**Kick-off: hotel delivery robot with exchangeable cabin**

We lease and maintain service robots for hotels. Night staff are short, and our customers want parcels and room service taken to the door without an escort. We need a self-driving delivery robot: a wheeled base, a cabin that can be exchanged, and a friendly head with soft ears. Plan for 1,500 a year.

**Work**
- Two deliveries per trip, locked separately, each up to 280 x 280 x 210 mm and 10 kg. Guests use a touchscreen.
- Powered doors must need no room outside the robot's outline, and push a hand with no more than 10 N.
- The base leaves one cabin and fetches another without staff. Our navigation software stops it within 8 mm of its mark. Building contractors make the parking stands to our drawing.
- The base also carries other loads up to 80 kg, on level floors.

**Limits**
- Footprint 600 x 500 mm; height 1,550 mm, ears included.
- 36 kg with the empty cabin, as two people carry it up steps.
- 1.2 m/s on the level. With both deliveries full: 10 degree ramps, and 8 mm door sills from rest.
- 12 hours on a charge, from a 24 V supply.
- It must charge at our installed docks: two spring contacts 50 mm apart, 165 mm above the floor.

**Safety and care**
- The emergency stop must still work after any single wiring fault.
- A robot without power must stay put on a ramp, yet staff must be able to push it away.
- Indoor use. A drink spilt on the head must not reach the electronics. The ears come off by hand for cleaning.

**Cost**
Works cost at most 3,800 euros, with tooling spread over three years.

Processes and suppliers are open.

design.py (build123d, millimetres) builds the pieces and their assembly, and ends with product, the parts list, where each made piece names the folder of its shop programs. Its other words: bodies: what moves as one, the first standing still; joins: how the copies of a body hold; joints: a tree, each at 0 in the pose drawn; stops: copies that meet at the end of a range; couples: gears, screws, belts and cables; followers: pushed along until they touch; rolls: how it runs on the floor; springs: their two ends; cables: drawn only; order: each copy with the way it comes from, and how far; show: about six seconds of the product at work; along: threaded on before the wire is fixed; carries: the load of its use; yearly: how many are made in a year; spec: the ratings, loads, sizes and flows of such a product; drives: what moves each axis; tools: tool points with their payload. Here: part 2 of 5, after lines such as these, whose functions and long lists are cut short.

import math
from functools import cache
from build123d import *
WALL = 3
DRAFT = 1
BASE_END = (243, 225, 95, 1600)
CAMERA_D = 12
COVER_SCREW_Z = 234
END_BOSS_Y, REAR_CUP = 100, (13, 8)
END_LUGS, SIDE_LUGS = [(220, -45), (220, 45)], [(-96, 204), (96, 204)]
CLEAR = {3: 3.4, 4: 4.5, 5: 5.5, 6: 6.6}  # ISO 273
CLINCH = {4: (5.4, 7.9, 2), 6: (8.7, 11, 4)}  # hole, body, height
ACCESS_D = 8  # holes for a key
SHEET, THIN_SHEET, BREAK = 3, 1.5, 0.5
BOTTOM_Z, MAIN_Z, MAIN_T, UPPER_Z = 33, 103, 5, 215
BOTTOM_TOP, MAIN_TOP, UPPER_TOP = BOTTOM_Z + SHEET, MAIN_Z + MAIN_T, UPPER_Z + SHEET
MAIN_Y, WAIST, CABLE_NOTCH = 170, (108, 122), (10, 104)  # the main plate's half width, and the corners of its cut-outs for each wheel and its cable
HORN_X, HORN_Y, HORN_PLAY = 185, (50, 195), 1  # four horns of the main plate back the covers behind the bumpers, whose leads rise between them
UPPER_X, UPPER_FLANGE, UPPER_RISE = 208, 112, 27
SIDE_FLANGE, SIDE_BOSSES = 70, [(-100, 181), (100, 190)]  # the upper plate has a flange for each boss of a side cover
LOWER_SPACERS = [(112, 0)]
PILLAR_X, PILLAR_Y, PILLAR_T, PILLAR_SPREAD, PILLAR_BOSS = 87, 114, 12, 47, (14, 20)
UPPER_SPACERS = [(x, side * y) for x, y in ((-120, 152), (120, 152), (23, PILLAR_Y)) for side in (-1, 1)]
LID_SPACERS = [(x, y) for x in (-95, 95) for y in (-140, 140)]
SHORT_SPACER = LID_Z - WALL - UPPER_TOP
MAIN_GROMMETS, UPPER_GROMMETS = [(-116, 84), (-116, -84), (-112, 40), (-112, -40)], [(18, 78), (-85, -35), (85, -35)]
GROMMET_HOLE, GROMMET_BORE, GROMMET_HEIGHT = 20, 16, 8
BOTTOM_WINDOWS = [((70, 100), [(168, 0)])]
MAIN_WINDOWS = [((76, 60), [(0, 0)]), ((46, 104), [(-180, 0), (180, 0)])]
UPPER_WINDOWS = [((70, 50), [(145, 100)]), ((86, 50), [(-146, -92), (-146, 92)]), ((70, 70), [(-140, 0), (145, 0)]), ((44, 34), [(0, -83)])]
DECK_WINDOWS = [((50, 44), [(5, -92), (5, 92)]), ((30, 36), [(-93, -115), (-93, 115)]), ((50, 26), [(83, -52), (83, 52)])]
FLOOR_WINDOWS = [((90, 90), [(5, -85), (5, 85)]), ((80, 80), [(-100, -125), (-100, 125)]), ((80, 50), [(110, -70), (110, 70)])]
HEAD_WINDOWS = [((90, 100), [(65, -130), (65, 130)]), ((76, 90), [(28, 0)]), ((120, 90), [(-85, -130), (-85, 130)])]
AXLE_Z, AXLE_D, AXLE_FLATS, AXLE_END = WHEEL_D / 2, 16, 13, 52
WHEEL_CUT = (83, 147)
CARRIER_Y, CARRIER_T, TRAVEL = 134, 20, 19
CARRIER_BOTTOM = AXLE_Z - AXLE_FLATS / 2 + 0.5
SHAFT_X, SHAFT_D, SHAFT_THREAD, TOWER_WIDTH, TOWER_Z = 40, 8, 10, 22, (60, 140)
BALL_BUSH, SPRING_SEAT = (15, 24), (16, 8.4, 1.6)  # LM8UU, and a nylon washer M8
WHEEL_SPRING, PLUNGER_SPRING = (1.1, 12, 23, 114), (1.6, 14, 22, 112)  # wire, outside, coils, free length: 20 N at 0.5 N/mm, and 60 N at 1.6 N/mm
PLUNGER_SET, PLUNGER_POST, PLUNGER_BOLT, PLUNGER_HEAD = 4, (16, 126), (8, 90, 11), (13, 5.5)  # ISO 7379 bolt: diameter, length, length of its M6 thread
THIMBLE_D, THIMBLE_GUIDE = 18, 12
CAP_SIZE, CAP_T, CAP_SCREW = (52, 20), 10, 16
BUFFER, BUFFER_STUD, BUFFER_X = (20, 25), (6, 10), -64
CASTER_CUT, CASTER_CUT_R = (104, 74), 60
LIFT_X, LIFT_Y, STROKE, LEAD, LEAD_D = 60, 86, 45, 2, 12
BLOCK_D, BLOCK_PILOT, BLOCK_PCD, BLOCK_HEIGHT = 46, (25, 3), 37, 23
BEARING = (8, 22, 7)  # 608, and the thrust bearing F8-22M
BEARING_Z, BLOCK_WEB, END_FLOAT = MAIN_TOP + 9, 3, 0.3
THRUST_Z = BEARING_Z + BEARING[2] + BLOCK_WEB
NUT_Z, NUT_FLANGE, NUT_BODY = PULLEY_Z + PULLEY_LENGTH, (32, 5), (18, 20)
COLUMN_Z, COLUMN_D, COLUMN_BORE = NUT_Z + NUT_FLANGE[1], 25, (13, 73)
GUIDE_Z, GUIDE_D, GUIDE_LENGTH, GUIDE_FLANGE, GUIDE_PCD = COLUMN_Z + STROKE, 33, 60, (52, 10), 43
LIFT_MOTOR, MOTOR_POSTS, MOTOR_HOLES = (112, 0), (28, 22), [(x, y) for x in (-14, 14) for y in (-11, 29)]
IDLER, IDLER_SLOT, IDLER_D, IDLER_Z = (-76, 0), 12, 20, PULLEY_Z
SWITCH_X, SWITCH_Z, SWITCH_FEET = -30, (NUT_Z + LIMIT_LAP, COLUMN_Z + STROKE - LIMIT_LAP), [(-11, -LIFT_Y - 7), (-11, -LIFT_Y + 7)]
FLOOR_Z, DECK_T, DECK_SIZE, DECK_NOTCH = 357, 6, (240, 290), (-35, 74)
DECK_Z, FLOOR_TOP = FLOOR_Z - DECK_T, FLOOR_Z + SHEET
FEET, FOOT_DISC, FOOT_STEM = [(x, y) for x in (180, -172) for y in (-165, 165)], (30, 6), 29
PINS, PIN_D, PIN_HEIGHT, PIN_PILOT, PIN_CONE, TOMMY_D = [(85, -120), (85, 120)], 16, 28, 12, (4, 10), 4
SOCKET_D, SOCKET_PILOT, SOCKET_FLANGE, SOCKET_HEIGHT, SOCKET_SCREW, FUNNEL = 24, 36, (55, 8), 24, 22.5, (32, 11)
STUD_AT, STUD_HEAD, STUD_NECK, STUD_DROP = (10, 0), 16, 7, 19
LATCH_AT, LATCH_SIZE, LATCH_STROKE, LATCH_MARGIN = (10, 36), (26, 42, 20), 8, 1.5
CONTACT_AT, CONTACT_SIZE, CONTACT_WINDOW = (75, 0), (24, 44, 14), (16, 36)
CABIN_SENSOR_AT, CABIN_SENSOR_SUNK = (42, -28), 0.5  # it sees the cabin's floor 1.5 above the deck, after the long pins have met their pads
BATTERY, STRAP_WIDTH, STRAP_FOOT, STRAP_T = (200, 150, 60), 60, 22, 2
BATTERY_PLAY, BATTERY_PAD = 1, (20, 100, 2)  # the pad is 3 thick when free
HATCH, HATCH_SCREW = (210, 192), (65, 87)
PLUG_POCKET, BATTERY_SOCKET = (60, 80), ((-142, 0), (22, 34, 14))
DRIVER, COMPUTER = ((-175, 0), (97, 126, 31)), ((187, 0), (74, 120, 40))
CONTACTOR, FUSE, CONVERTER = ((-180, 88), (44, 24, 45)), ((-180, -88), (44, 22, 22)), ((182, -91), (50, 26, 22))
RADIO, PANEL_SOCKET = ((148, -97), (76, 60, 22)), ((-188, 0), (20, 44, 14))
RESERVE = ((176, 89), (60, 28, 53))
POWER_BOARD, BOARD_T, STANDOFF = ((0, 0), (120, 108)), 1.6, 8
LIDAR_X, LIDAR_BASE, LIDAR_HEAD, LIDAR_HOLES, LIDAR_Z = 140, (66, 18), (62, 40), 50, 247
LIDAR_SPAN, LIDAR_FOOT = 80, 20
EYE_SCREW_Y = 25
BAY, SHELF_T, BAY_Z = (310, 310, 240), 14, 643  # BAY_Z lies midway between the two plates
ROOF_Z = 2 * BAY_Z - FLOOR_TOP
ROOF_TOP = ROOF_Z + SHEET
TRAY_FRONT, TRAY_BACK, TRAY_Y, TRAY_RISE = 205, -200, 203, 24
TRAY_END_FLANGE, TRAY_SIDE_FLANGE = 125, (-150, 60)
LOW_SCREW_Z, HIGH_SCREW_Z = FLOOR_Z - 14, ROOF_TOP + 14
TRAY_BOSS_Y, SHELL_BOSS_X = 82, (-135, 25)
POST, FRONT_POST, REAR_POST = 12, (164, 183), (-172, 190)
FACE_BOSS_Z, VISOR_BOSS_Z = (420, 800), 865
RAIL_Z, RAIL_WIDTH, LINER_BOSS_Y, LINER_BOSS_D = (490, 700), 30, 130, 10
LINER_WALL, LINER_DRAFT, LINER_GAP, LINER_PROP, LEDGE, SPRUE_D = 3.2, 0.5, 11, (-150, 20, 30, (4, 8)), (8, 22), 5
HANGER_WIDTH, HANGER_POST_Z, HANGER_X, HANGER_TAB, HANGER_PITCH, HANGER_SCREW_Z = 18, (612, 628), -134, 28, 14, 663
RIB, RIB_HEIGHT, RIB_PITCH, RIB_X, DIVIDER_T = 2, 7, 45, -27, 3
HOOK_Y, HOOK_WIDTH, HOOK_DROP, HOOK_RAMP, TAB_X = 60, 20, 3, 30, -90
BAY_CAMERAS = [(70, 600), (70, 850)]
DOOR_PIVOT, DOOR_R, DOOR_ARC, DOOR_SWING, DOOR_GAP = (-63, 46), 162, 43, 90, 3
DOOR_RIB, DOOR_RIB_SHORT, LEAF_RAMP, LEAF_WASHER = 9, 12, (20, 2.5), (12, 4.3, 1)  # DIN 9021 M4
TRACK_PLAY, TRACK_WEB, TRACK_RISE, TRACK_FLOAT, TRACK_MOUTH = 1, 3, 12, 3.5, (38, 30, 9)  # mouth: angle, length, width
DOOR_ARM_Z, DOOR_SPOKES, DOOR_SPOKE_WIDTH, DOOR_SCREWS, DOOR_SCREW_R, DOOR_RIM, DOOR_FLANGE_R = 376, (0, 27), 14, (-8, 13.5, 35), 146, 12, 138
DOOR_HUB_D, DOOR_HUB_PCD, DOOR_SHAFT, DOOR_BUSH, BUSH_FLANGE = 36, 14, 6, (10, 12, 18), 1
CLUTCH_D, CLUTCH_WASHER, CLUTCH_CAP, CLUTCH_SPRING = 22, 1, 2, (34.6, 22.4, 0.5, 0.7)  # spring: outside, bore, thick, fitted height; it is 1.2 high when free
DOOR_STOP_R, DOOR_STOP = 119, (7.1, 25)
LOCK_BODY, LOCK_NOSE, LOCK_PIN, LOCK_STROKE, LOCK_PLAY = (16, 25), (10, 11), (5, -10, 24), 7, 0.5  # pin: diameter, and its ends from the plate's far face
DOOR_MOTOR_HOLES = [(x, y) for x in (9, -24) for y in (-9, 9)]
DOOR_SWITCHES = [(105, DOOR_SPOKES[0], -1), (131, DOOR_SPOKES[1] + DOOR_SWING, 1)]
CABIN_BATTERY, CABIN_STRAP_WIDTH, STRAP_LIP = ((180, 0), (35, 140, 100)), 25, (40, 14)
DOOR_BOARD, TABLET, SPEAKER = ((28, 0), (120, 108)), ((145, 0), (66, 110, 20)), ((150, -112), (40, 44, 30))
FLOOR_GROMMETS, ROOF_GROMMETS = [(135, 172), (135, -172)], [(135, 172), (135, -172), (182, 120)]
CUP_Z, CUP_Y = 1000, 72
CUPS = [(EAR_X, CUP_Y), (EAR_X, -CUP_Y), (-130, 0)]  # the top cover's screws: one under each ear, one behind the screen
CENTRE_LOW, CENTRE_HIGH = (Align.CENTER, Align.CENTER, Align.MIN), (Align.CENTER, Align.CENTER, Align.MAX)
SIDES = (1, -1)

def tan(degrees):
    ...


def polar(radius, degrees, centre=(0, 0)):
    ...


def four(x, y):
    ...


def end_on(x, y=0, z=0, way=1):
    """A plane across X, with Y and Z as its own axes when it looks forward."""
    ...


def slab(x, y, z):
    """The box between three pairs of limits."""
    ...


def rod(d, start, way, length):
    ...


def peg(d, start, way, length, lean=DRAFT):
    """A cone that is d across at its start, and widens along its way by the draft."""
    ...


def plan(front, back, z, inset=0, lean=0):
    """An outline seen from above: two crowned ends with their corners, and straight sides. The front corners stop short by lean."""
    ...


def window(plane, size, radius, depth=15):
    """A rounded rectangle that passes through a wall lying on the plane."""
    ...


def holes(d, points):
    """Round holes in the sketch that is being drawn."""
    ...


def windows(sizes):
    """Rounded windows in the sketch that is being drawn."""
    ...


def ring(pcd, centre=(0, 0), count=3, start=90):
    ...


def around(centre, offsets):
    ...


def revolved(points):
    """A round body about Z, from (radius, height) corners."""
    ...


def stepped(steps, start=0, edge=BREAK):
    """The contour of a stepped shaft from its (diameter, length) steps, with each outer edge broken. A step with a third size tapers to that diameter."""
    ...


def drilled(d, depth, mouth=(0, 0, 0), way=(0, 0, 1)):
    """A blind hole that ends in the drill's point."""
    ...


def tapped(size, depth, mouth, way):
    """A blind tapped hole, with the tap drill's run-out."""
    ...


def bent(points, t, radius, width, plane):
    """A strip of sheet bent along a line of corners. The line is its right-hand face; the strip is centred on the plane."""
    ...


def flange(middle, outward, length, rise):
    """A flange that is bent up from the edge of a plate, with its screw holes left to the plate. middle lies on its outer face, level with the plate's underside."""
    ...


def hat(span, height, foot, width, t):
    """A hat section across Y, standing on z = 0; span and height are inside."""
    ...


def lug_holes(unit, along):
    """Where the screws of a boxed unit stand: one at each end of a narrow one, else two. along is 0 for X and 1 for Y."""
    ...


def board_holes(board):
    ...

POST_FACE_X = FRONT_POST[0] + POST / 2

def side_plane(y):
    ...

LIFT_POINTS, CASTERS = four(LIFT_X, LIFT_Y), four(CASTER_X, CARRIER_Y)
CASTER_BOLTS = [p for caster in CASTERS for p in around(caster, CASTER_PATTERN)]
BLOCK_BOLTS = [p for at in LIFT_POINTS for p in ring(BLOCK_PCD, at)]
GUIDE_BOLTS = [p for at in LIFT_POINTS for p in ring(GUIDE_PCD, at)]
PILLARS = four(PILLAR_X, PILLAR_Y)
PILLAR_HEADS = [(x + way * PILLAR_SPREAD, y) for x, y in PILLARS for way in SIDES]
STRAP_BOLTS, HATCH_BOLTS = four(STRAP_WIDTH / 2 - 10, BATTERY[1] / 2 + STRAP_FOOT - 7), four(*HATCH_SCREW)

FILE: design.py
LUG_BOLTS = [(way * x, y) for way in SIDES for x, y in END_LUGS] + [(x, side * y) for side in SIDES for x, y in SIDE_LUGS]
MOTOR_BOLTS = around(LIFT_MOTOR, four(*MOTOR_POSTS))
UNIT_BOLTS = lug_holes(DRIVER, 1) + lug_holes(COMPUTER, 1) + lug_holes(CONTACTOR, 0) + lug_holes(FUSE, 0) + lug_holes(CONVERTER, 0) + lug_holes(RESERVE, 0)
LIDAR_FEET = four(LIDAR_BASE[0] / 2 - 10, LIDAR_SPAN / 2 + LIDAR_FOOT - 6)
LIDAR_BOLTS = [p for way in SIDES for p in around((way * LIDAR_X, 0), LIDAR_FEET)]
CARRIERS, BUFFERS = ([(x, side * CARRIER_Y) for side in SIDES] for x in (0, BUFFER_X))
CAP_BOLTS, SHAFTS = ([(way * x, y) for _, y in CARRIERS for way in SIDES] for x in (CAP_SCREW, SHAFT_X))


def plug_pocket(grown=0):
    """The room behind the battery in which a hand joins its plug."""
    with BuildSketch() as pocket:
        with Locations((-BATTERY[0] / 2, 0)):
            RectangleRounded(2 * (PLUG_POCKET[0] + grown), PLUG_POCKET[1] + 2 * grown, 10)
    return pocket.sketch


def make_bottom_plate():
    """The battery goes in through its window, and a key reaches the axle caps through four holes."""
    with BuildPart() as plate:
        with BuildSketch():
            add(plan(BASE_END, BASE_END, 0, 8))
            with Locations(*four(CASTER_CUT[0] + 120, CASTER_CUT[1] + 120)):
                RectangleRounded(240, 240, CASTER_CUT_R, mode=Mode.SUBTRACT)
            with Locations(*[(0, side * (WHEEL_CUT[1] + 50)) for side in SIDES]):
                RectangleRounded(2 * WHEEL_CUT[0], 100, 6, mode=Mode.SUBTRACT)
            holes(CLEAR[6], LOWER_SPACERS + PILLARS)
            holes(CLEAR[4], SHAFTS)
            windows(BOTTOM_WINDOWS)
            RectangleRounded(*[size + 2 * BATTERY_PLAY for size in BATTERY[:2]], 2, mode=Mode.SUBTRACT)
            add(plug_pocket(), mode=Mode.SUBTRACT)
            holes(CLINCH[6][0], HATCH_BOLTS + BUFFERS)
            holes(CLINCH[4][0], LUG_BOLTS)
            holes(ACCESS_D, CAP_BOLTS)
            holes(3, STRAP_BOLTS)
        extrude(amount=SHEET)
    return plate.part


def make_battery_hatch():
    with BuildPart() as hatch:
        with BuildSketch():
            RectangleRounded(*HATCH, 12)
            add(plug_pocket(4))
            holes(CLEAR[6], HATCH_BOLTS)
            holes(CLEAR[4], STRAP_BOLTS)  # clear of the screws' tips
        extrude(amount=SHEET)
    return hatch.part


def make_main_plate():
    """Carries the casters, the lift and the electrics."""
    with BuildSketch() as horns:
        with Locations(*four(BASE_END[0], sum(HORN_Y) / 2)):
            Rectangle(2 * (BASE_END[0] - HORN_X), HORN_Y[1] - HORN_Y[0])
        add(plan(BASE_END, BASE_END, 0, WALL + HORN_PLAY), mode=Mode.INTERSECT)
        fillet(horns.vertices().filter_by(lambda corner: round(abs(corner.Y)) in HORN_Y), 6)
    with BuildPart() as plate:
        with BuildSketch():
            add(plan(BASE_END, BASE_END, 0, 20))
            Rectangle(2 * BASE_END[0], 2 * MAIN_Y, mode=Mode.INTERSECT)
            add(horns.sketch)
            for x, y in (WAIST, CABLE_NOTCH):
                with Locations(*[(0, side * (y + 60)) for side in SIDES]):
                    RectangleRounded(2 * x, 120, 6, mode=Mode.SUBTRACT)
            holes(CLINCH[6][0], CASTER_BOLTS)
            holes(BLOCK_PILOT[0] + 0.3, LIFT_POINTS)
            holes(GROMMET_HOLE, MAIN_GROMMETS)
            holes(CLEAR[6], LOWER_SPACERS + UPPER_SPACERS + PILLAR_HEADS)
            holes(CLEAR[4], BLOCK_BOLTS + MOTOR_BOLTS)
            holes(4, SWITCH_FEET)
            windows(MAIN_WINDOWS)
            holes(3, UNIT_BOLTS + lug_holes(BATTERY_SOCKET, 1) + board_holes(POWER_BOARD))
            with Locations(IDLER):
                SlotCenterToCenter(IDLER_SLOT, CLEAR[5], mode=Mode.SUBTRACT)
        extrude(amount=MAIN_T)
    return plate.part


def make_upper_plate():
    """Carries the guide bushes, the wheels' shafts and bump stops, the lidars and the upper edge of the covers. A hand reaches the power board's plugs through its middle."""
    end, z = UPPER_X - 2 * SHEET, COVER_SCREW_Z - UPPER_Z
    rear, front = (y - 2 * SHEET for _, y in SIDE_BOSSES)
    edge = [(end, UPPER_FLANGE), (UPPER_FLANGE, front), (UPPER_FLANGE - SIDE_FLANGE, front), (SIDE_FLANGE - UPPER_FLANGE, rear), (-UPPER_FLANGE, rear), (-end, UPPER_FLANGE)]
    with BuildPart() as plate:
        with BuildSketch():
            Polygon(*edge, *[(x, -y) for x, y in edge[::-1]], align=None)
            holes(THIMBLE_D + 2, CARRIERS)
            holes(GUIDE_D + 0.3, LIFT_POINTS)
            holes(GROMMET_HOLE, UPPER_GROMMETS)
            holes(CLEAR[6], UPPER_SPACERS + BUFFERS)
            holes(CLEAR[4], GUIDE_BOLTS + LID_SPACERS + SHAFTS)
            holes(3, LIDAR_BOLTS + lug_holes(RADIO, 0) + lug_holes(PANEL_SOCKET, 1))
            windows(UPPER_WINDOWS + [(POWER_BOARD[1], POWER_BOARD[:1])])
        extrude(amount=SHEET)
        for way in SIDES:
            add(flange((way * UPPER_X, 0, 0), (way, 0, 0), 2 * UPPER_FLANGE, UPPER_RISE))
            add([rod(CLEAR[4] if way > 0 else 3, (way * UPPER_X, side * END_BOSS_Y, z), (-way, 0, 0), SHEET) for side in SIDES], mode=Mode.SUBTRACT)
            for x, y in SIDE_BOSSES:
                add(flange((math.copysign(UPPER_FLANGE - SIDE_FLANGE / 2, x), way * y, 0), (0, way, 0), SIDE_FLANGE, UPPER_RISE))
                add(rod(CLEAR[4], (x, way * y, z), (0, -way, 0), SHEET), mode=Mode.SUBTRACT)
        add([rod(CLEAR[3], (UPPER_X, side * EYE_SCREW_Y, z), (-1, 0, 0), SHEET) for side in SIDES], mode=Mode.SUBTRACT)
    return plate.part


# diameter, length, thread
SPACERS = {"lower": (12, MAIN_Z - BOTTOM_TOP, 6), "upper": (12, UPPER_Z - MAIN_TOP, 6), "short": (10, SHORT_SPACER, 4), "head": (10, CUP_Z - ROOF_TOP, 4), "idler": (12, IDLER_Z - MAIN_TOP, 5),
           "plunger": (*PLUNGER_POST, 6)}


def thread_depth(size):
    return 2 * size + 1


def spacer(d, length, size):
    with BuildPart() as post:
        add(revolved(stepped([(d, length)])))
        add([tapped(size, thread_depth(size), (0, 0, 0), (0, 0, 1)), tapped(size, thread_depth(size), (0, 0, length), (0, 0, -1))], mode=Mode.SUBTRACT)
    return post.part


def make_lower_spacer():
    return spacer(*SPACERS["lower"])


def make_upper_spacer():
    return spacer(*SPACERS["upper"])


def make_short_spacer():
    return spacer(*SPACERS["short"])


def make_head_spacer():
    return spacer(*SPACERS["head"])


def make_idler_post():
    return spacer(*SPACERS["idler"])


PILLAR_HEIGHT = MAIN_Z - BOTTOM_TOP
PILLAR_THREADS = [((0, 0, 0), (0, 0, 1)), *[((way * PILLAR_SPREAD, 0, PILLAR_HEIGHT), (0, 0, -1)) for way in SIDES]]


def make_pillar(blank=False):
    """Four of these forks make a truss of bottom and main plate, from the casters to the lift. The blank has no drilled holes."""
    half, boss = PILLAR_BOSS[0] / 2, PILLAR_BOSS[1]
    outer, inner, knee = PILLAR_SPREAD + half, PILLAR_SPREAD - half, PILLAR_HEIGHT - boss
    edge = [(half, 0), (outer, knee), (outer, PILLAR_HEIGHT), (inner, PILLAR_HEIGHT), (inner, knee), (inner - knee + boss, boss)]
    with BuildPart() as pillar:
        with BuildSketch(Plane.XZ):
            Polygon(*edge, *[(-x, z) for x, z in edge[::-1]], align=None)
        extrude(amount=PILLAR_T / 2, both=True)
        if not blank:
            add([tapped(6, thread_depth(6), *hole) for hole in PILLAR_THREADS], mode=Mode.SUBTRACT)
    return pillar.part


def footed_hat(span, height, foot, width, screws, t=THIN_SHEET):
    with BuildPart() as bracket:
        add(hat(span, height, foot, width, t))
        add([rod(CLEAR[3], (*at, 0), (0, 0, 1), t) for at in screws], mode=Mode.SUBTRACT)
    return bracket.part


def cage(battery, height, width, screws, t):
    """A strap over a battery and its foam pad, with two lips that keep it from sliding out."""
    half, low = (battery[0] + BATTERY_PLAY) / 2, height - STRAP_LIP[1]
    with BuildPart() as strap:
        add(footed_hat(battery[1] + BATTERY_PLAY, height, STRAP_FOOT, width, screws, t))
        add(bent([(-half, low), (-half, height), (half, height), (half, low)], t, t, STRAP_LIP[0], Plane.XZ))
    return strap.part


STRAP_HEIGHT = BATTERY[2] + BATTERY_PAD[2] - SHEET


def make_battery_strap():
    """With the battery out, a key reaches the belt's tension screw through its slot."""
    with BuildPart() as strap:
        add(cage(BATTERY, STRAP_HEIGHT, STRAP_WIDTH, STRAP_BOLTS, STRAP_T))
        with BuildSketch(Plane((*IDLER, STRAP_HEIGHT))):
            SlotCenterToCenter(IDLER_SLOT, ACCESS_D)
        extrude(amount=STRAP_T, mode=Mode.SUBTRACT)
    return strap.part


def make_lidar_bracket():
    height = LIDAR_Z - UPPER_TOP - THIN_SHEET
    with BuildPart() as bracket:
        add(footed_hat(LIDAR_SPAN, height, LIDAR_FOOT, LIDAR_BASE[0], LIDAR_FEET))
        add([rod(CLEAR[3], (*at, height), (0, 0, 1), THIN_SHEET) for at in four(LIDAR_HOLES / 2, LIDAR_HOLES / 2)], mode=Mode.SUBTRACT)
    return bracket.part


CHARGE_STUD, CHARGE_WASHER, CHARGE_NUT, TERMINAL = 20, (18, 6.4, 1.6), (10, 5.2), (11, 0.8, 18)  # terminal: across, thick, reach
CHARGE_STEPS = [(6, CHARGE_STUD - 2), (4.6, 2), (25, 4)]


def make_charge_contact():
    """An M6 stud with a flat head, which the dock's spring contact meets. One nut holds it in the cover; the lead's terminal is clamped between that and a second one."""
    return revolved(stepped(CHARGE_STEPS, -CHARGE_STUD))


def bare_board(size):
    with BuildPart() as board:
        with BuildSketch():
            Rectangle(*size)
            holes(3.2, board_holes(((0, 0), size)))
        extrude(amount=BOARD_T)
    return board.part


def make_power_board():
    return bare_board(POWER_BOARD[1])


# ================================================================ suspension
CAP_THREAD, SHAFT_LENGTH = 17, UPPER_Z - BOTTOM_TOP
BUMP_POST_Z = UPPER_Z - SPACERS["lower"][1]
EAR_BOTTOM, CARRIER_TOP = BOTTOM_TOP + BUFFER[1] + TRAVEL, BUMP_POST_Z - BUFFER[1] - TRAVEL
BUSH_SEATS = [((way * SHAFT_X, 0, z), (0, 0, up)) for z, up in zip(TOWER_Z, SIDES) for way in SIDES]
WHEEL_SPRING_Z, PLUNGER_POST_Z = TOWER_Z[1] + SPRING_SEAT[2], DECK_Z - PLUNGER_POST[1]
THIMBLE_CUP, THIMBLE_BORE = (PLUNGER_HEAD[0] + 0.5, PLUNGER_POST_Z - PLUNGER_BOLT[1] + PLUNGER_SET - CARRIER_TOP), PLUNGER_BOLT[0] + 0.2
THIMBLE_LENGTH = THIMBLE_CUP[1] + THIMBLE_GUIDE
PLUNGER_SPRING_Z = CARRIER_TOP + THIMBLE_LENGTH


def make_wheel_carrier(blank=False):
    """In its side view: a bridge over the axle, a tower with two ball bushes for each shaft, and an ear between the buffers. The blank has no drilled holes."""
    on_foot = (Align.CENTER, Align.MIN)
    with BuildPart() as carrier:
        with BuildSketch(Plane.XZ):
            with Locations((0, CARRIER_BOTTOM)):
                Rectangle(2 * SHAFT_X, CARRIER_TOP - CARRIER_BOTTOM, align=on_foot)
            with Locations(*[(way * SHAFT_X, TOWER_Z[0]) for way in SIDES]):
                RectangleRounded(TOWER_WIDTH, TOWER_Z[1] - TOWER_Z[0], 2, align=on_foot)
            with Locations((-SHAFT_X, EAR_BOTTOM)):
                RectangleRounded(BUFFER[0] / 2 + 2 - BUFFER_X - SHAFT_X, CARRIER_TOP - EAR_BOTTOM, 2, align=(Align.MAX, Align.MIN))
            with Locations((0, AXLE_Z + AXLE_FLATS / 2)):
                Rectangle(AXLE_D + 0.4, AXLE_D, align=(Align.CENTER, Align.MAX), mode=Mode.SUBTRACT)
        extrude(amount=CARRIER_T / 2, both=True)
        if not blank:
            add([tapped(6, CAP_THREAD, (way * CAP_SCREW, 0, CARRIER_BOTTOM), (0, 0, 1)) for way in SIDES], mode=Mode.SUBTRACT)
            add([rod(SHAFT_D + 1, *seat, TOWER_Z[1] - TOWER_Z[0]) for seat in BUSH_SEATS[:2]], mode=Mode.SUBTRACT)
            add([drilled(BALL_BUSH[0] - 0.5, BALL_BUSH[1], *seat).fuse(rod(BALL_BUSH[0], *seat, BALL_BUSH[1])) for seat in BUSH_SEATS], mode=Mode.SUBTRACT)
            add([peg(BALL_BUSH[0] + 2 * BREAK, *seat, 2 * BREAK, -45) for seat in BUSH_SEATS], mode=Mode.SUBTRACT)
    return carrier.part


def make_axle_cap():
    with BuildPart() as cap:
        with BuildSketch():
            RectangleRounded(*CAP_SIZE, 4)
            holes(CLEAR[6], [(way * CAP_SCREW, 0) for way in SIDES])
        extrude(amount=CAP_T)
    return cap.part


def make_plunger_post():
    """It hangs from the deck, where a column already hides it from each lidar."""
    return spacer(*SPACERS["plunger"])


def make_thimble():
    """It slides on the plunger's bolt and presses on the carrier; when the deck rises, the bolt's head takes it along."""
    with BuildPart() as thimble:
        add(revolved(stepped([(THIMBLE_D, THIMBLE_LENGTH)])))
        add([rod(THIMBLE_CUP[0], (0, 0, 0), (0, 0, 1), THIMBLE_CUP[1]), rod(THIMBLE_BORE, (0, 0, 0), (0, 0, 1), THIMBLE_LENGTH)], mode=Mode.SUBTRACT)
    return thimble.part


def coil(spring, fitted):
    wire, outside, *_ = spring
    return sleeve(outside, outside - 2 * wire, 0, fitted)


def make_wheel_spring():
    return coil(WHEEL_SPRING, UPPER_Z - WHEEL_SPRING_Z)


def make_plunger_spring():
    return coil(PLUNGER_SPRING, PLUNGER_POST_Z - PLUNGER_SPRING_Z)


def sleeve(outside, bore, z0, z1):
    return revolved([(bore / 2, z0), (outside / 2, z0), (outside / 2, z1), (bore / 2, z1)])


# ================================================================ lift and deck
BLOCK_STEPS = [BLOCK_PILOT, (BLOCK_D, BLOCK_HEIGHT)]
BLOCK_BORES = [(BEARING[1] - 0.01, BEARING_Z + BEARING[2] - MAIN_TOP + BLOCK_PILOT[1]), (18, BLOCK_WEB), (BEARING[1] + 0.2, MAIN_TOP + BLOCK_HEIGHT - THRUST_Z)]


def bore(steps, start):
    """A stepped bore from its (diameter, length) steps, with a lead-in at each mouth."""
    points, z = [(0, start), (steps[0][0] / 2 + BREAK, start)], start
    for k, (d, length) in enumerate(steps):
        points += [(d / 2, z + BREAK * (k == 0)), (d / 2, z + length - BREAK * (k == len(steps) - 1))]
        z += length
    return revolved(points + [(steps[-1][0] / 2 + BREAK, z), (0, z)])


def make_bearing_block():
    """The radial bearing is pressed into an M7 seat below the web, the thrust bearing on it."""
    with BuildPart() as block:
        add(revolved(stepped(BLOCK_STEPS, -BLOCK_PILOT[1])))
        add(bore(BLOCK_BORES, -BLOCK_PILOT[1]), mode=Mode.SUBTRACT)
        add([tapped(4, thread_depth(4), (*at, 0), (0, 0, 1)) for at in ring(BLOCK_PCD)], mode=Mode.SUBTRACT)
    return block.part


COLUMN_LENGTH, COLUMN_PIN_Z = DECK_Z - COLUMN_Z, 10


def make_column():
    """The nut sits in its foot, locked by a set screw on a flat; the lead screw rises inside it."""
    seat = NUT_BODY[0] / 2
    with BuildPart() as column:
        add(revolved(stepped([(COLUMN_D, COLUMN_LENGTH)])))
        add([drilled(*COLUMN_BORE), revolved([(0, 0), (seat + BREAK, 0), (seat, BREAK), (seat, NUT_BODY[1] + 1), (0, NUT_BODY[1] + 1)])], mode=Mode.SUBTRACT)
        add([tapped(6, thread_depth(6), (0, 0, COLUMN_LENGTH), (0, 0, -1)), rod(3, (0, 0, COLUMN_PIN_Z), (1, 0, 0), COLUMN_D)], mode=Mode.SUBTRACT)
    return column.part


GUIDE_STEPS = [(GUIDE_D, UPPER_TOP - GUIDE_Z), GUIDE_FLANGE, (GUIDE_D, GUIDE_LENGTH - (UPPER_TOP - GUIDE_Z) - GUIDE_FLANGE[1])]
GUIDE_BORE = COLUMN_D + 0.4


def make_guide_bush():
    with BuildPart() as bush:
        add(revolved(stepped(GUIDE_STEPS, -GUIDE_STEPS[0][1])))
        add(bore([(GUIDE_BORE, GUIDE_LENGTH)], -GUIDE_STEPS[0][1]), mode=Mode.SUBTRACT)
        add([rod(4, (*at, 0), (0, 0, 1), GUIDE_FLANGE[1]) for at in ring(GUIDE_PCD)], mode=Mode.SUBTRACT)
    return bush.part


def make_motor_plate():
    with BuildPart() as plate:
        with BuildSketch():
            with Locations((0, 4)):
                RectangleRounded(2 * MOTOR_POSTS[0] + 14, 2 * MOTOR_POSTS[1] + 22, 5)
            holes(CLEAR[4], four(*MOTOR_POSTS) + MOTOR_HOLES)
            Circle(6, mode=Mode.SUBTRACT)
        extrude(amount=SHEET)
    return plate.part


def make_switch_bracket():
    """Holds the two limit switches of the lift, M8 x 1."""
    with BuildPart() as bracket:
        add(bent([(0, SWITCH_Z[1] - MAIN_TOP + 10), (0, 0), (27, 0)], SHEET, SHEET, 28, Plane.XZ))
        add([rod(8, (0, 0, z - MAIN_TOP), (1, 0, 0), SHEET) for z in SWITCH_Z], mode=Mode.SUBTRACT)
        add([rod(CLEAR[4], (x - SWITCH_X, y + LIFT_Y, 0), (0, 0, 1), SHEET) for x, y in SWITCH_FEET], mode=Mode.SUBTRACT)
    return bracket.part


LATCH_BOLTS, CONTACT_BOLTS = lug_holes((LATCH_AT, LATCH_SIZE), 0), lug_holes((CONTACT_AT, CONTACT_SIZE), 1)
SOCKET_BOLTS = [p for at in PINS for p in ring(2 * SOCKET_SCREW, at, 2, 0)]
COUNTERSINK = 13.5  # ISO 10642 M6

def make_deck():
    """The cabin stands on it; the lower door motors hang in its notch."""
    with BuildPart() as deck:
        with BuildSketch():
            RectangleRounded(*DECK_SIZE, 20)
            with Locations((DECK_NOTCH[0] - 100, 0)):
                RectangleRounded(200, 2 * DECK_NOTCH[1], 6, mode=Mode.SUBTRACT)
            with Locations(CONTACT_AT):
                RectangleRounded(*CONTACT_WINDOW, 2, mode=Mode.SUBTRACT)
            holes(SOCKET_PILOT + 0.2, PINS + [STUD_AT])
            holes(4, SOCKET_BOLTS)
            holes(8, [CABIN_SENSOR_AT])  # M8 x 1
            holes(3, LATCH_BOLTS + CONTACT_BOLTS)
            windows(DECK_WINDOWS)
        extrude(amount=DECK_T)
        with Locations(*[(*at, DECK_T) for at in LIFT_POINTS + CARRIERS]):
            CounterSinkHole(CLEAR[6] / 2, COUNTERSINK / 2, counter_sink_angle=90)
    return deck.part


PIN_WASHER = (20, 10.5, 2)  # ISO 7089 M10
PIN_STEPS = [(10, 13), (7.8, 2.4), (PIN_PILOT - 0.03, SHEET - 0.4), (PIN_D - 0.1, PIN_HEIGHT - PIN_CONE[1]), (PIN_D - 0.1, PIN_CONE[1], PIN_CONE[0])]
PIN_START, TOMMY_Z = -sum(length for _, length in PIN_STEPS[:3]), 6


def make_locating_pin():
    """Its pilot sits in a reamed hole of the cabin's floor. A bar through the cross hole holds it while its M10 nut is tightened."""
    with BuildPart() as pin:
        add(revolved(stepped(PIN_STEPS, PIN_START)))
        add(rod(TOMMY_D, (-PIN_D / 2, 0, TOMMY_Z), (1, 0, 0), PIN_D), mode=Mode.SUBTRACT)
    return pin.part


# ================================================================ cabin frame
POSTS = [(x, side * y) for x, y in (FRONT_POST, REAR_POST) for side in SIDES]
DOOR_PIVOTS = [(DOOR_PIVOT[0], side * DOOR_PIVOT[1]) for side in SIDES]
DOOR_MOTOR_BOLTS = [p for at in DOOR_PIVOTS for p in around(at, DOOR_MOTOR_HOLES)]
CABIN_STRAP_FEET = [(0, side * (CABIN_BATTERY[1][1] / 2 + STRAP_FOOT - 7)) for side in SIDES]
HEAD_BOLTS = lug_holes(TABLET, 1) + lug_holes(SPEAKER, 0)


def door_point(radius, angle, side=1):
    """A point about a door's pivot; the angle runs from straight back toward that side."""
    return polar(radius, 180 - side * angle, (0, 0))


def beside_spokes(places, beyond=0):
    """For both doors, the points that lie so far beyond a spoke's edge, from (radius, the spoke's angle, the side of it)."""
    return [around(at, [door_point(radius, angle + edge * math.degrees(math.asin((DOOR_SPOKE_WIDTH / 2 + beyond) / radius)), side)])[0] for side, at in zip(SIDES, DOOR_PIVOTS) for radius, angle, edge in places]


DOOR_SWITCH_POINTS = beside_spokes(DOOR_SWITCHES)
DOOR_STOP_POINTS = beside_spokes([(DOOR_STOP_R, angle, edge) for _, angle, edge in DOOR_SWITCHES], DOOR_STOP[0] / 2)
LOCK_POINTS = beside_spokes([(DOOR_STOP_R, DOOR_SPOKES[1], 1)], LOCK_PIN[0] / 2 + LOCK_PLAY)
LEAF_KEY_D, LEAF_KEY_HOLES = LEAF_WASHER[0] + 1, [around(at, [door_point(DOOR_SCREW_R, DOOR_SCREWS[-1], side)])[0] for side, at in zip(SIDES, DOOR_PIVOTS)]


def cabin_tray(extra, openings=()):
    """The floor and head plates are the same tray, flanges up, with the holes for posts and door drives; extra adds (diameter, points)."""
    front, back, half = TRAY_FRONT - 2 * SHEET, TRAY_BACK + 2 * SHEET, TRAY_Y - 2 * SHEET
    edge = [(front, FEET[1][1] - 3), (FRONT_POST[0] + 9, FRONT_POST[1] + 7), (FRONT_POST[0] - 12, half), (REAR_POST[0] - 9, half), (back, TRAY_END_FLANGE + 10)]
    z = SHEET + FLOOR_Z - LOW_SCREW_Z
    with BuildPart() as tray:
        with BuildSketch():
            Polygon(*edge, *[(x, -y) for x, y in edge[::-1]], align=None)
            holes(CLEAR[5], POSTS)
            holes(DOOR_BUSH[1], DOOR_PIVOTS)
            holes(CLEAR[3], DOOR_MOTOR_BOLTS)
            holes(8, DOOR_SWITCH_POINTS)  # M8 x 1
            holes(DOOR_STOP[0], DOOR_STOP_POINTS)
            holes(LOCK_NOSE[0] + 0.2, LOCK_POINTS)
            for d, points in extra:
                holes(d, points)
            windows(openings)
        extrude(amount=SHEET)
        for way, x in zip(SIDES, (TRAY_FRONT, TRAY_BACK)):
            add(flange((x, 0, 0), (way, 0, 0), 2 * TRAY_END_FLANGE, TRAY_RISE))
            add(flange((sum(TRAY_SIDE_FLANGE) / 2, way * TRAY_Y, 0), (0, way, 0), TRAY_SIDE_FLANGE[1] - TRAY_SIDE_FLANGE[0], TRAY_RISE))
            add([rod(CLEAR[4], (x, side * TRAY_BOSS_Y, z), (-way, 0, 0), SHEET) for side in SIDES], mode=Mode.SUBTRACT)
            add([rod(CLEAR[4], (at, way * TRAY_Y, z), (0, -way, 0), SHEET) for at in SHELL_BOSS_X], mode=Mode.SUBTRACT)
        add([rod(LEAF_KEY_D, (*at, 0), (0, 0, 1), SHEET) for at in LEAF_KEY_HOLES], mode=Mode.SUBTRACT)
    return tray.part


def make_floor_plate():
    """It is fitted with its flanges down."""
    threads = CONTACT_BOLTS + around(CABIN_BATTERY[0], CABIN_STRAP_FEET)
    with BuildPart() as plate:
        add(cabin_tray([(PIN_PILOT, PINS), (CLEAR[6], [STUD_AT]), (CLINCH[6][0], FEET), (CLEAR[4], [(LINER_PROP[0], 0)]), (GROMMET_HOLE, FLOOR_GROMMETS), (3, threads)], FLOOR_WINDOWS))
        add(window(Plane((*CONTACT_AT, 0)), CONTACT_WINDOW, 2), mode=Mode.SUBTRACT)
    return plate.part


def make_head_plate():
    return cabin_tray([(CLEAR[4], CUPS), (GROMMET_HOLE, ROOF_GROMMETS), (3, HEAD_BOLTS + board_holes(DOOR_BOARD))], HEAD_WINDOWS)


POST_LENGTH = ROOF_Z - FLOOR_TOP


def make_post():
    with BuildPart() as post:
        Box(POST, POST, POST_LENGTH, align=CENTRE_LOW)
        add([tapped(5, thread_depth(5), (0, 0, 0), (0, 0, 1)), tapped(5, thread_depth(5), (0, 0, POST_LENGTH), (0, 0, -1))], mode=Mode.SUBTRACT)
        for d, heights in ((CLEAR[4], (*FACE_BOSS_Z, VISOR_BOSS_Z)), (5, RAIL_Z + HANGER_POST_Z)):
            add([rod(d, (-POST / 2, 0, z - FLOOR_TOP), (1, 0, 0), POST) for z in heights], mode=Mode.SUBTRACT)
    return post.part


def make_rail():
    """Ties the front posts together and carries the liner."""
    with BuildPart() as rail:
        with BuildSketch():
            RectangleRounded(2 * FRONT_POST[1] + POST, RAIL_WIDTH, 3)
            holes(CLEAR[5], [(side * FRONT_POST[1], 0) for side in SIDES])
            holes(CLINCH[4][0], [(side * LINER_BOSS_Y, 0) for side in SIDES])
        extrude(amount=SHEET)
    return rail.part


# Each hanger's tab lies on the liner's drafted side wall; Z points into the bay.
HANGER_Z, HANGER_Y = BAY_Z - SHEET / 2, BAY[1] / 2 + LINER_WALL + (BAY[0] / 2 + LINER_WALL - HANGER_X) * tan(LINER_DRAFT)
HANGER_WALLS = [Plane((HANGER_X, side * HANGER_Y, HANGER_SCREW_Z), x_dir=(1, -side * tan(LINER_DRAFT), 0), z_dir=(-tan(LINER_DRAFT), -side, 0)) for side in SIDES]
HANGER_HOLES = [wall.shift_origin(wall.origin + wall.x_dir * way * HANGER_PITCH / 2) for wall in HANGER_WALLS for way in SIDES]
HANGER_FACE_X = REAR_POST[0] + POST / 2


def make_left_hanger():
    """Carries the liner's open end on a rear post. Its neck passes between the lower and the upper leaf, level with the track's web; its underside is z = 0."""
    wall, root = HANGER_WALLS[0], HANGER_FACE_X + 2 * SHEET
    near, far = (tuple(wall.from_local_coords((way * HANGER_TAB / 2, 0, -2 * SHEET)))[:2] for way in (-1, 1))
    with BuildPart() as hanger:
        with BuildSketch():
            Polygon((root, REAR_POST[1] - HANGER_WIDTH / 2), near, far, tuple(wall.from_local_coords((HANGER_TAB / 2, 0, -4 * SHEET)))[:2], (near[0], REAR_POST[1] + HANGER_WIDTH / 2), (root, REAR_POST[1] + HANGER_WIDTH / 2), align=None)
        extrude(amount=SHEET)
        add(flange((HANGER_X, HANGER_Y, 0), wall.z_dir, HANGER_TAB, HANGER_SCREW_Z + 7 - HANGER_Z))
        add(Pos(HANGER_FACE_X, REAR_POST[1], SHEET) * Rot(180, 0, 0) * flange((0, 0, 0), (-1, 0, 0), HANGER_WIDTH, HANGER_Z + SHEET + 8 - HANGER_POST_Z[0]))
        add([rod(4, hole.origin - Vector(0, 0, HANGER_Z), -hole.z_dir, SHEET) for hole in HANGER_HOLES[:2]], mode=Mode.SUBTRACT)
        add([rod(CLEAR[5], (HANGER_FACE_X, REAR_POST[1], z - HANGER_Z), (1, 0, 0), SHEET) for z in HANGER_POST_Z], mode=Mode.SUBTRACT)
    return hanger.part


def make_right_hanger():
    with BuildPart() as hanger:
        add(mirror(make_left_hanger(), Plane.XZ, mode=Mode.PRIVATE))
    return hanger.part


CABIN_STRAP_HEIGHT = CABIN_BATTERY[1][2] + BATTERY_PAD[2]


def make_cabin_strap():
    return cage(CABIN_BATTERY[1], CABIN_STRAP_HEIGHT, CABIN_STRAP_WIDTH, CABIN_STRAP_FEET, THIN_SHEET)


SOCKET_STEPS = [(SOCKET_PILOT, DECK_T - 0.2), SOCKET_FLANGE, (SOCKET_D, SOCKET_HEIGHT - SOCKET_FLANGE[1])]
SOCKET_BORE = PIN_D + 0.5


def make_pin_socket():
    """Its pilot sits in the deck from below, with the funnel's mouth just under the deck's face."""
    mouth = -SOCKET_STEPS[0][1]
    with BuildPart() as socket:
        add(revolved(stepped(SOCKET_STEPS, mouth)))
        add(revolved([(0, mouth), (FUNNEL[0] / 2, mouth), (SOCKET_BORE / 2, mouth + FUNNEL[1]), (SOCKET_BORE / 2, SOCKET_HEIGHT), (0, SOCKET_HEIGHT)]), mode=Mode.SUBTRACT)
        add([rod(CLEAR[4], (*at, 0), (0, 0, 1), SOCKET_FLANGE[1]) for at in ring(2 * SOCKET_SCREW, count=2, start=0)], mode=Mode.SUBTRACT)
    return socket.part


STUD_STEPS = [(4, 8, STUD_HEAD), (STUD_HEAD, 2), (STUD_NECK, STUD_DROP - 4), (STUD_HEAD, 4), (4.6, 2), (6, 10)]


def make_latch_stud():
    """The bolt is held back until the cabin is seated, and drops in above the head; without current the cone pushes it back. M6 at the top."""
    return revolved(stepped(STUD_STEPS, -STUD_DROP - STUD_STEPS[0][1] - STUD_STEPS[1][1]))


def make_door_board():
    return bare_board(DOOR_BOARD[1])


# ================================================================ bays
BAY_BACK = BAY[0] / 2
BAY_HALF_HEIGHT = BAY[2] + SHELF_T / 2 + 0.3


def bay_reach(radius=DOOR_R - LINER_GAP, z=-300, height=600, lean=0):
    """All that lies ahead of the doors' pivots or within a radius of them, which shrinks upward by the lean."""
    with BuildPart() as clear:
        add([peg(2 * radius, (*at, z), (0, 0, 1), height, -lean) if lean else rod(2 * radius, (*at, z), (0, 0, 1), height) for at in DOOR_PIVOTS])
        add(slab((DOOR_PIVOT[0] - DOOR_R / 4, 300), (-180, 180), (z, z + height)))
    return clear.part


def bay_body(grown=0):
    """The room of both bays, drafted toward the doors. Each side wall steps in to a ledge for the shelf."""
    depth, height = LEDGE
    with BuildPart() as room:
        with BuildSketch(end_on(BAY_BACK + grown, way=-1)):
            RectangleRounded(BAY[1] + 2 * grown, 2 * (BAY_HALF_HEIGHT + grown), 12 + grown)
            with Locations(*[(side * (BAY[1] / 2 + grown), -(SHELF_T + height) / 2) for side in SIDES]):
                Rectangle(2 * depth, height - 2 * grown, mode=Mode.SUBTRACT)
        extrude(amount=420, taper=-LINER_DRAFT)
    return room.part


def make_liner(moulded=False):
    """One moulding lines both bays, and slides out through the doorway; its middle is the origin. Its back wall has two ribs for the divider and two windows for the shelf's hooks.
    The holes for the hangers are drilled after moulding."""
    tips, stand = [(POST_FACE_X, side * LINER_BOSS_Y, z - BAY_Z) for side in SIDES for z in RAIL_Z], POST_FACE_X - BAY_BACK - 1
    with BuildPart() as liner:
        add(bay_body(LINER_WALL))
        add(bay_body(), mode=Mode.SUBTRACT)
        add(bay_reach(), mode=Mode.INTERSECT)
        with BuildSketch(end_on(BAY_BACK, 0, BAY_HALF_HEIGHT - 70, -1)):
            with GridLocations(DIVIDER_T + RIB + 0.6, 0, 2, 1):
                Rectangle(RIB, 100)
        extrude(amount=RIB_HEIGHT + 1, taper=DRAFT)
        add([peg(LINER_BOSS_D, tip, (-1, 0, 0), stand) for tip in tips])
        add(peg(SPRUE_D, (POST_FACE_X, 0, 0), (-1, 0, 0), stand))  # the stub of the sprue
        add([peg(CLEAR[4], (BAY_BACK, y, z), (1, 0, 0), stand + 1, DRAFT / 2) for _, y, z in tips], mode=Mode.SUBTRACT)
        with BuildSketch(end_on(BAY_BACK, 0, SHELF_T / 2 - WALL - 0.3)):
            with GridLocations(2 * HOOK_Y, 0, 2, 1):
                RectangleRounded(HOOK_WIDTH + 4, WALL + HOOK_DROP + 2, 1, align=(Align.CENTER, Align.MIN))
        extrude(amount=LINER_WALL, taper=-DRAFT, mode=Mode.SUBTRACT)
        add([rod(CAMERA_D + 0.2, (BAY_BACK, y, z - BAY_Z), (1, 0, 0), LINER_WALL) for y, z in BAY_CAMERAS], mode=Mode.SUBTRACT)
        if not moulded:
            add([rod(CLEAR[4], hole.origin - hole.z_dir - Vector(0, 0, BAY_Z), hole.z_dir, LINER_WALL + 2) for hole in HANGER_HOLES], mode=Mode.SUBTRACT)
    return liner.part


def ledge_plane():
    """The top of the liner's ledges, which falls toward the doors by the draft."""
    return Plane((BAY_BACK, 0, -SHELF_T / 2), x_dir=(1, 0, tan(LINER_DRAFT)), z_dir=(-tan(LINER_DRAFT), 0, 1))


TRACK_R = (DOOR_R - WALL - TRACK_PLAY, DOOR_R + TRACK_PLAY)


def shelf_body(inset, radius, top):
    """The shelf as a solid, from the ledges to a height, and out to a radius about the doors' pivots."""
    with BuildPart() as body:
        with BuildSketch(Plane.XY.offset(-SHELF_T)):
            with Locations((BAY_BACK - 0.5 - inset, 0)):
                Rectangle(400, BAY[1] - 1 - 2 * inset, align=(Align.MAX, Align.CENTER))
        extrude(amount=SHELF_T + top, taper=DRAFT)
        add(bay_reach(radius, -SHELF_T, 3 * SHELF_T, DRAFT), mode=Mode.INTERSECT)
        split(bisect_by=ledge_plane())
    return body.part


def shelf_room():
    return shelf_body(WALL, TRACK_R[0] - WALL, SHELF_T / 2 - WALL)


def door_track(up):
    """The grooves in which the free ends of two leaves run, over the web or under it, each with a flared mouth at the side."""
    (inner, outer), (angle, length, width), floor = TRACK_R, TRACK_MOUTH, up * TRACK_WEB / 2
    flare = SHELF_T * tan(DRAFT)
    with BuildPart() as groove:
        add(Pos(*DOOR_PIVOT) * revolved([(inner, floor), (outer, floor), (outer + flare, floor + up * SHELF_T), (inner - flare, floor + up * SHELF_T)]))
        with BuildSketch(Plane((*DOOR_PIVOT, floor))):
            with Locations(Location(door_point((inner + outer) / 2 - 0.5, angle), 180 - angle)):
                Polygon((-1.5, length / 2), (-width / 2, -length / 2), (width / 2, -length / 2), (1.5, length / 2), align=None)
        extrude(amount=SHELF_T, dir=(0, 0, up), taper=-DRAFT)
        add(slab((-300, DOOR_PIVOT[0] - DOOR_R / 2), (0, 300), (-30, 30)), mode=Mode.INTERSECT)
    return [groove.part, groove.part.mirror(Plane.XZ)]


HOOK_X, HOOK_Z = BAY_BACK + LINER_WALL + 0.5, SHELF_T / 2 - WALL
HOOK_TIP = HOOK_X + 1 + (HOOK_DROP + 1) / tan(HOOK_RAMP)


def hook_room():
    """What lies under the shelf's two hooks: a square step behind each, and a ramp ahead of it that lifts it over the window's sill."""
    rear, low = BAY_BACK - 2 * WALL, HOOK_Z - HOOK_DROP
    with BuildPart() as room:
        for side in SIDES:
            with BuildSketch(side_plane(side * HOOK_Y)):
                Polygon((rear, -SHELF_T), (HOOK_TIP + 1, -SHELF_T), (HOOK_TIP, HOOK_Z + 1), (HOOK_X + 1, low), (HOOK_X, low), (HOOK_X - 0.1, HOOK_Z), (rear + 0.5, HOOK_Z), align=None)
            extrude(amount=HOOK_WIDTH / 2 + 1, both=True)
    return room.part


def make_shelf():
    """A ribbed tray that lies level on the liner's ledges; two hooks drop behind the back wall. Its nose is the track for all four leaves. A channel on top, with a slot, takes the divider."""
    with BuildPart() as shelf:
        add(shelf_body(0, TRACK_R[1] + WALL + 0.4, TRACK_RISE))
        add([shelf_room(), bay_reach(TRACK_R[0] - WALL, SHELF_T / 2, SHELF_T, -DRAFT), *door_track(1), *door_track(-1)], mode=Mode.SUBTRACT)
        with BuildSketch(Plane((HOOK_TIP, 0, HOOK_Z - HOOK_DROP))):
            with GridLocations(0, 2 * HOOK_Y, 1, 2):
                Rectangle(HOOK_TIP - BAY_BACK + WALL, HOOK_WIDTH, align=(Align.MAX, Align.CENTER))
        extrude(amount=WALL + HOOK_DROP, taper=DRAFT)
        add(hook_room(), mode=Mode.SUBTRACT)
        with BuildSketch(Plane((TAB_X, 0, SHELF_T / 2))):
            Rectangle(HOOK_WIDTH + 1, DIVIDER_T + 0.6)
        extrude(amount=WALL, dir=(0, 0, -1), taper=DRAFT, mode=Mode.SUBTRACT)
        with BuildSketch(Plane((DOOR_PIVOT[0] - DOOR_R, 0, SHELF_T / 2))):
            Rectangle(40, DIVIDER_T + 1)  # the divider's tab passes the track here
        extrude(amount=SHELF_T, taper=-DRAFT, mode=Mode.SUBTRACT)
        with BuildSketch(Plane((RIB_X, 0, SHELF_T / 2 - WALL))):
            with GridLocations(RIB_PITCH, 0, 7, 1):
                Rectangle(RIB, BAY[1] - 1 - WALL)
        extrude(amount=WALL - SHELF_T, taper=DRAFT)
        with BuildSketch(Plane.XY.offset(SHELF_T / 2)):
            with GridLocations(0, DIVIDER_T + RIB + 0.6, 1, 2):
                Rectangle(BAY[0] - 20, RIB)
        extrude(amount=RIB_HEIGHT - 1, taper=DRAFT)
    return shelf.part


def make_divider():
    """Splits the upper bay into two spaces. A finger in its hole lifts its tab out of the shelf and draws it out."""
    length, height = BAY_BACK - DOOR_PIVOT[0] + math.sqrt((DOOR_R - LINER_GAP) ** 2 - DOOR_PIVOT[1] ** 2) - 2, BAY[2] - HOOK_DROP - 1
    with BuildPart() as divider:
        with BuildSketch():
            RectangleRounded(length, height, 4, align=(Align.MAX, Align.MIN))
            with Locations((TAB_X - BAY_BACK + 1, 0)):
                RectangleRounded(HOOK_WIDTH, 2 * HOOK_DROP, 1)
            holes(22, [(25 - length, height / 2)])
        extrude(amount=DIVIDER_T)
    return divider.part


# ================================================================ doors
LEAF_TOP = BAY_Z - TRACK_WEB / 2 - TRACK_FLOAT - DOOR_ARM_Z


def leaf_body(side, inset=0):
    """The sector that a leaf bounds, with its meeting edge drafted along X. The door's pivot is the origin, and z = 0 is the face that lies on the arm."""
    meeting = [(DOOR_RIB + 7 - DOOR_R + run, DOOR_GAP / 2 - DOOR_PIVOT[1] + inset - run * tan(DRAFT)) for run in (-30, 80)]
    corners = [*meeting, (0, 0), door_point(1.5 * DOOR_R, DOOR_ARC + inset)]
    with BuildPart() as block:
        with BuildSketch(Plane.XY.offset(inset - WALL)):
            Polygon(*[(x, side * y) for x, y in corners[::side]], align=None)
            Circle(DOOR_R - inset, mode=Mode.INTERSECT)
        extrude(amount=LEAF_TOP + WALL)
    return block.part


def leaf_room(side):
    """What lies inside the leaf's skin, rib and flange."""
    rib, rib_top = DOOR_R - DOOR_RIB, LEAF_TOP - DOOR_RIB_SHORT
    steps = [(DOOR_FLANGE_R, -50), (DOOR_FLANGE_R, 0), (rib, 0), (rib, rib_top), (DOOR_R - WALL, rib_top), (DOOR_R - WALL, LEAF_TOP + 50)]
    return leaf_body(side, WALL).fuse(revolved([(0, -50), *steps, (0, LEAF_TOP + 50)]))


def leaf_ramp(side):
    """What lies over the ramp that leads the leaf's free end into the track."""
    (length, drop), edge = LEAF_RAMP, DOOR_GAP / 2 - DOOR_PIVOT[1]
    with BuildPart() as wedge:
        with BuildSketch(Plane.YZ):
            Polygon(*[(side * (edge + y), LEAF_TOP - z) for y, z in ((length, 0), (-length, 0), (-length, 2 * drop))][::side], align=None)
        extrude(amount=2 * DOOR_R, both=True)
    return wedge.part


def leaf_holes(side):
    return [(*door_point(DOOR_SCREW_R, angle, side), -WALL) for angle in DOOR_SCREWS]


def leaf(side, moulded):
    """A door leaf, curved about its pivot, with a rib down its meeting edge and a flange at its driven end. Its free end runs in the shelf's track. The flange's holes are drilled after moulding."""
    with BuildPart() as door:
        add(leaf_body(side))
        add([leaf_room(side), leaf_ramp(side)], mode=Mode.SUBTRACT)
        if not moulded:
            add([rod(CLEAR[4], at, (0, 0, 1), WALL) for at in leaf_holes(side)], mode=Mode.SUBTRACT)
    return door.part


def make_leaf_a(moulded=False):
    """Lower left, and turned over, upper right."""
    return leaf(1, moulded)


def make_leaf_b(moulded=False):
    """Lower right, and turned over, upper left."""
    return leaf(-1, moulded)


DOOR_MIDDLE = sum(DOOR_SPOKES) / 2
DOOR_HUB_BOLTS, LEAF_BOLTS = ring(DOOR_HUB_PCD, start=180), [door_point(DOOR_SCREW_R, angle - DOOR_MIDDLE) for angle in DOOR_SCREWS]


def make_door_arm():
    """Two spokes and a rim, at equal angles to -X."""
    with BuildPart() as arm:
        with BuildSketch():
            Circle(DOOR_HUB_D / 2 + 2)
            for angle in DOOR_SPOKES:
                Rectangle(DOOR_SCREW_R, DOOR_SPOKE_WIDTH, rotation=angle - DOOR_MIDDLE, align=(Align.MAX, Align.CENTER))
            SlotArc(Edge.make_three_point_arc(*LEAF_BOLTS), DOOR_RIM)
            holes(4, LEAF_BOLTS)
            Circle(CLUTCH_D / 2 + 0.15, mode=Mode.SUBTRACT)
        extrude(amount=SHEET)
    return arm.part


HUB_START = FLOOR_Z + 0.5 - DOOR_ARM_Z
HUB_SEAT, HUB_TOP = -CLUTCH_WASHER - CLUTCH_SPRING[3], SHEET + CLUTCH_WASHER
HUB_STEPS = [(DOOR_BUSH[0] - 0.05, SHEET + BUSH_FLANGE - 0.5), (16, 2), (DOOR_HUB_D, DOOR_ARM_Z + HUB_SEAT - FLOOR_TOP - BUSH_FLANGE - 2), (CLUTCH_D, HUB_TOP - HUB_SEAT)]
HUB_SET_Z = -8


def make_door_hub():
    """Its journal runs in the plate's bush; a set screw bears on the flat of the motor's shaft. The length of its spigot sets the clutch's spring."""
    with BuildPart() as hub:
        add(revolved(stepped(HUB_STEPS, HUB_START)))
        add(rod(DOOR_SHAFT, (0, 0, HUB_START), (0, 0, 1), 30), mode=Mode.SUBTRACT)
        add([tapped(3, thread_depth(3), (*at, HUB_TOP), (0, 0, -1)) for at in DOOR_HUB_BOLTS] + [rod(4, (0, 0, HUB_SET_Z), (1, 0, 0), DOOR_HUB_D)], mode=Mode.SUBTRACT)
    return hub.part


def make_clutch_cap():
    with BuildPart() as cap:
        with BuildSketch():
            Circle(DOOR_HUB_D / 2)
            holes(CLEAR[3], DOOR_HUB_BOLTS)
        extrude(amount=CLUTCH_CAP)
    return cap.part


# ================================================================ standard parts
HEADS = {  # head diameter, head height, key
    "ISO7380": {3: (5.7, 1.65, 2), 4: (7.6, 2.2, 2.5), 5: (9.5, 2.75, 3), 6: (10.5, 3.3, 4)},
    "ISO4762": {6: (10, 6, 5)},
    "ISO10642": {6: (13.4, 3.7, 4)},
    "TAPPING": {4.2: (8, 3.5, 2.5)},
    "ISO4026": {3: (3, 0, 1.5), 4: (4, 0, 2)},
}


@cache
def screw(kind, d, length):
    head, height, key = HEADS[kind][d]
    r, h = d / 2, head / 2
    tip = [(0, -length), (0.4, -length), (r, 0.8 * d - length)] if kind == "TAPPING" else [(0, -length), (0.78 * r, -length), (r, 0.12 * d - length)]
    top = {"ISO7380": [(r, 0), (h, 0), (h, 0.15 * height), (0.85 * h, 0.5 * height), (0.45 * h, height)], "ISO4762": [(r, 0), (h, 0), (h, 0.9 * height), (0.9 * h, height)],
           "TAPPING": [(r, 0), (h, 0), (h, 0.55 * height), (0.65 * h, height)], "ISO10642": [(r, -height), (h, 0)], "ISO4026": [(r, 0)]}[kind]
    with BuildPart() as part:
        add(revolved(tip + top + [(0, top[-1][1])]))
        with BuildSketch(Plane.XY.offset(top[-1][1])):
            RegularPolygon(key / 2, 6, major_radius=False)
        extrude(amount=-0.5 * key, mode=Mode.SUBTRACT)
    return part.part


def hexagon(flats, bore_d, z0, z1):
    with BuildPart() as part:
        with BuildSketch(Plane.XY.offset(z0)):
            RegularPolygon(flats / 2, 6, major_radius=False)
            Circle(bore_d / 2, mode=Mode.SUBTRACT)
        extrude(amount=z1 - z0)
    return part.part
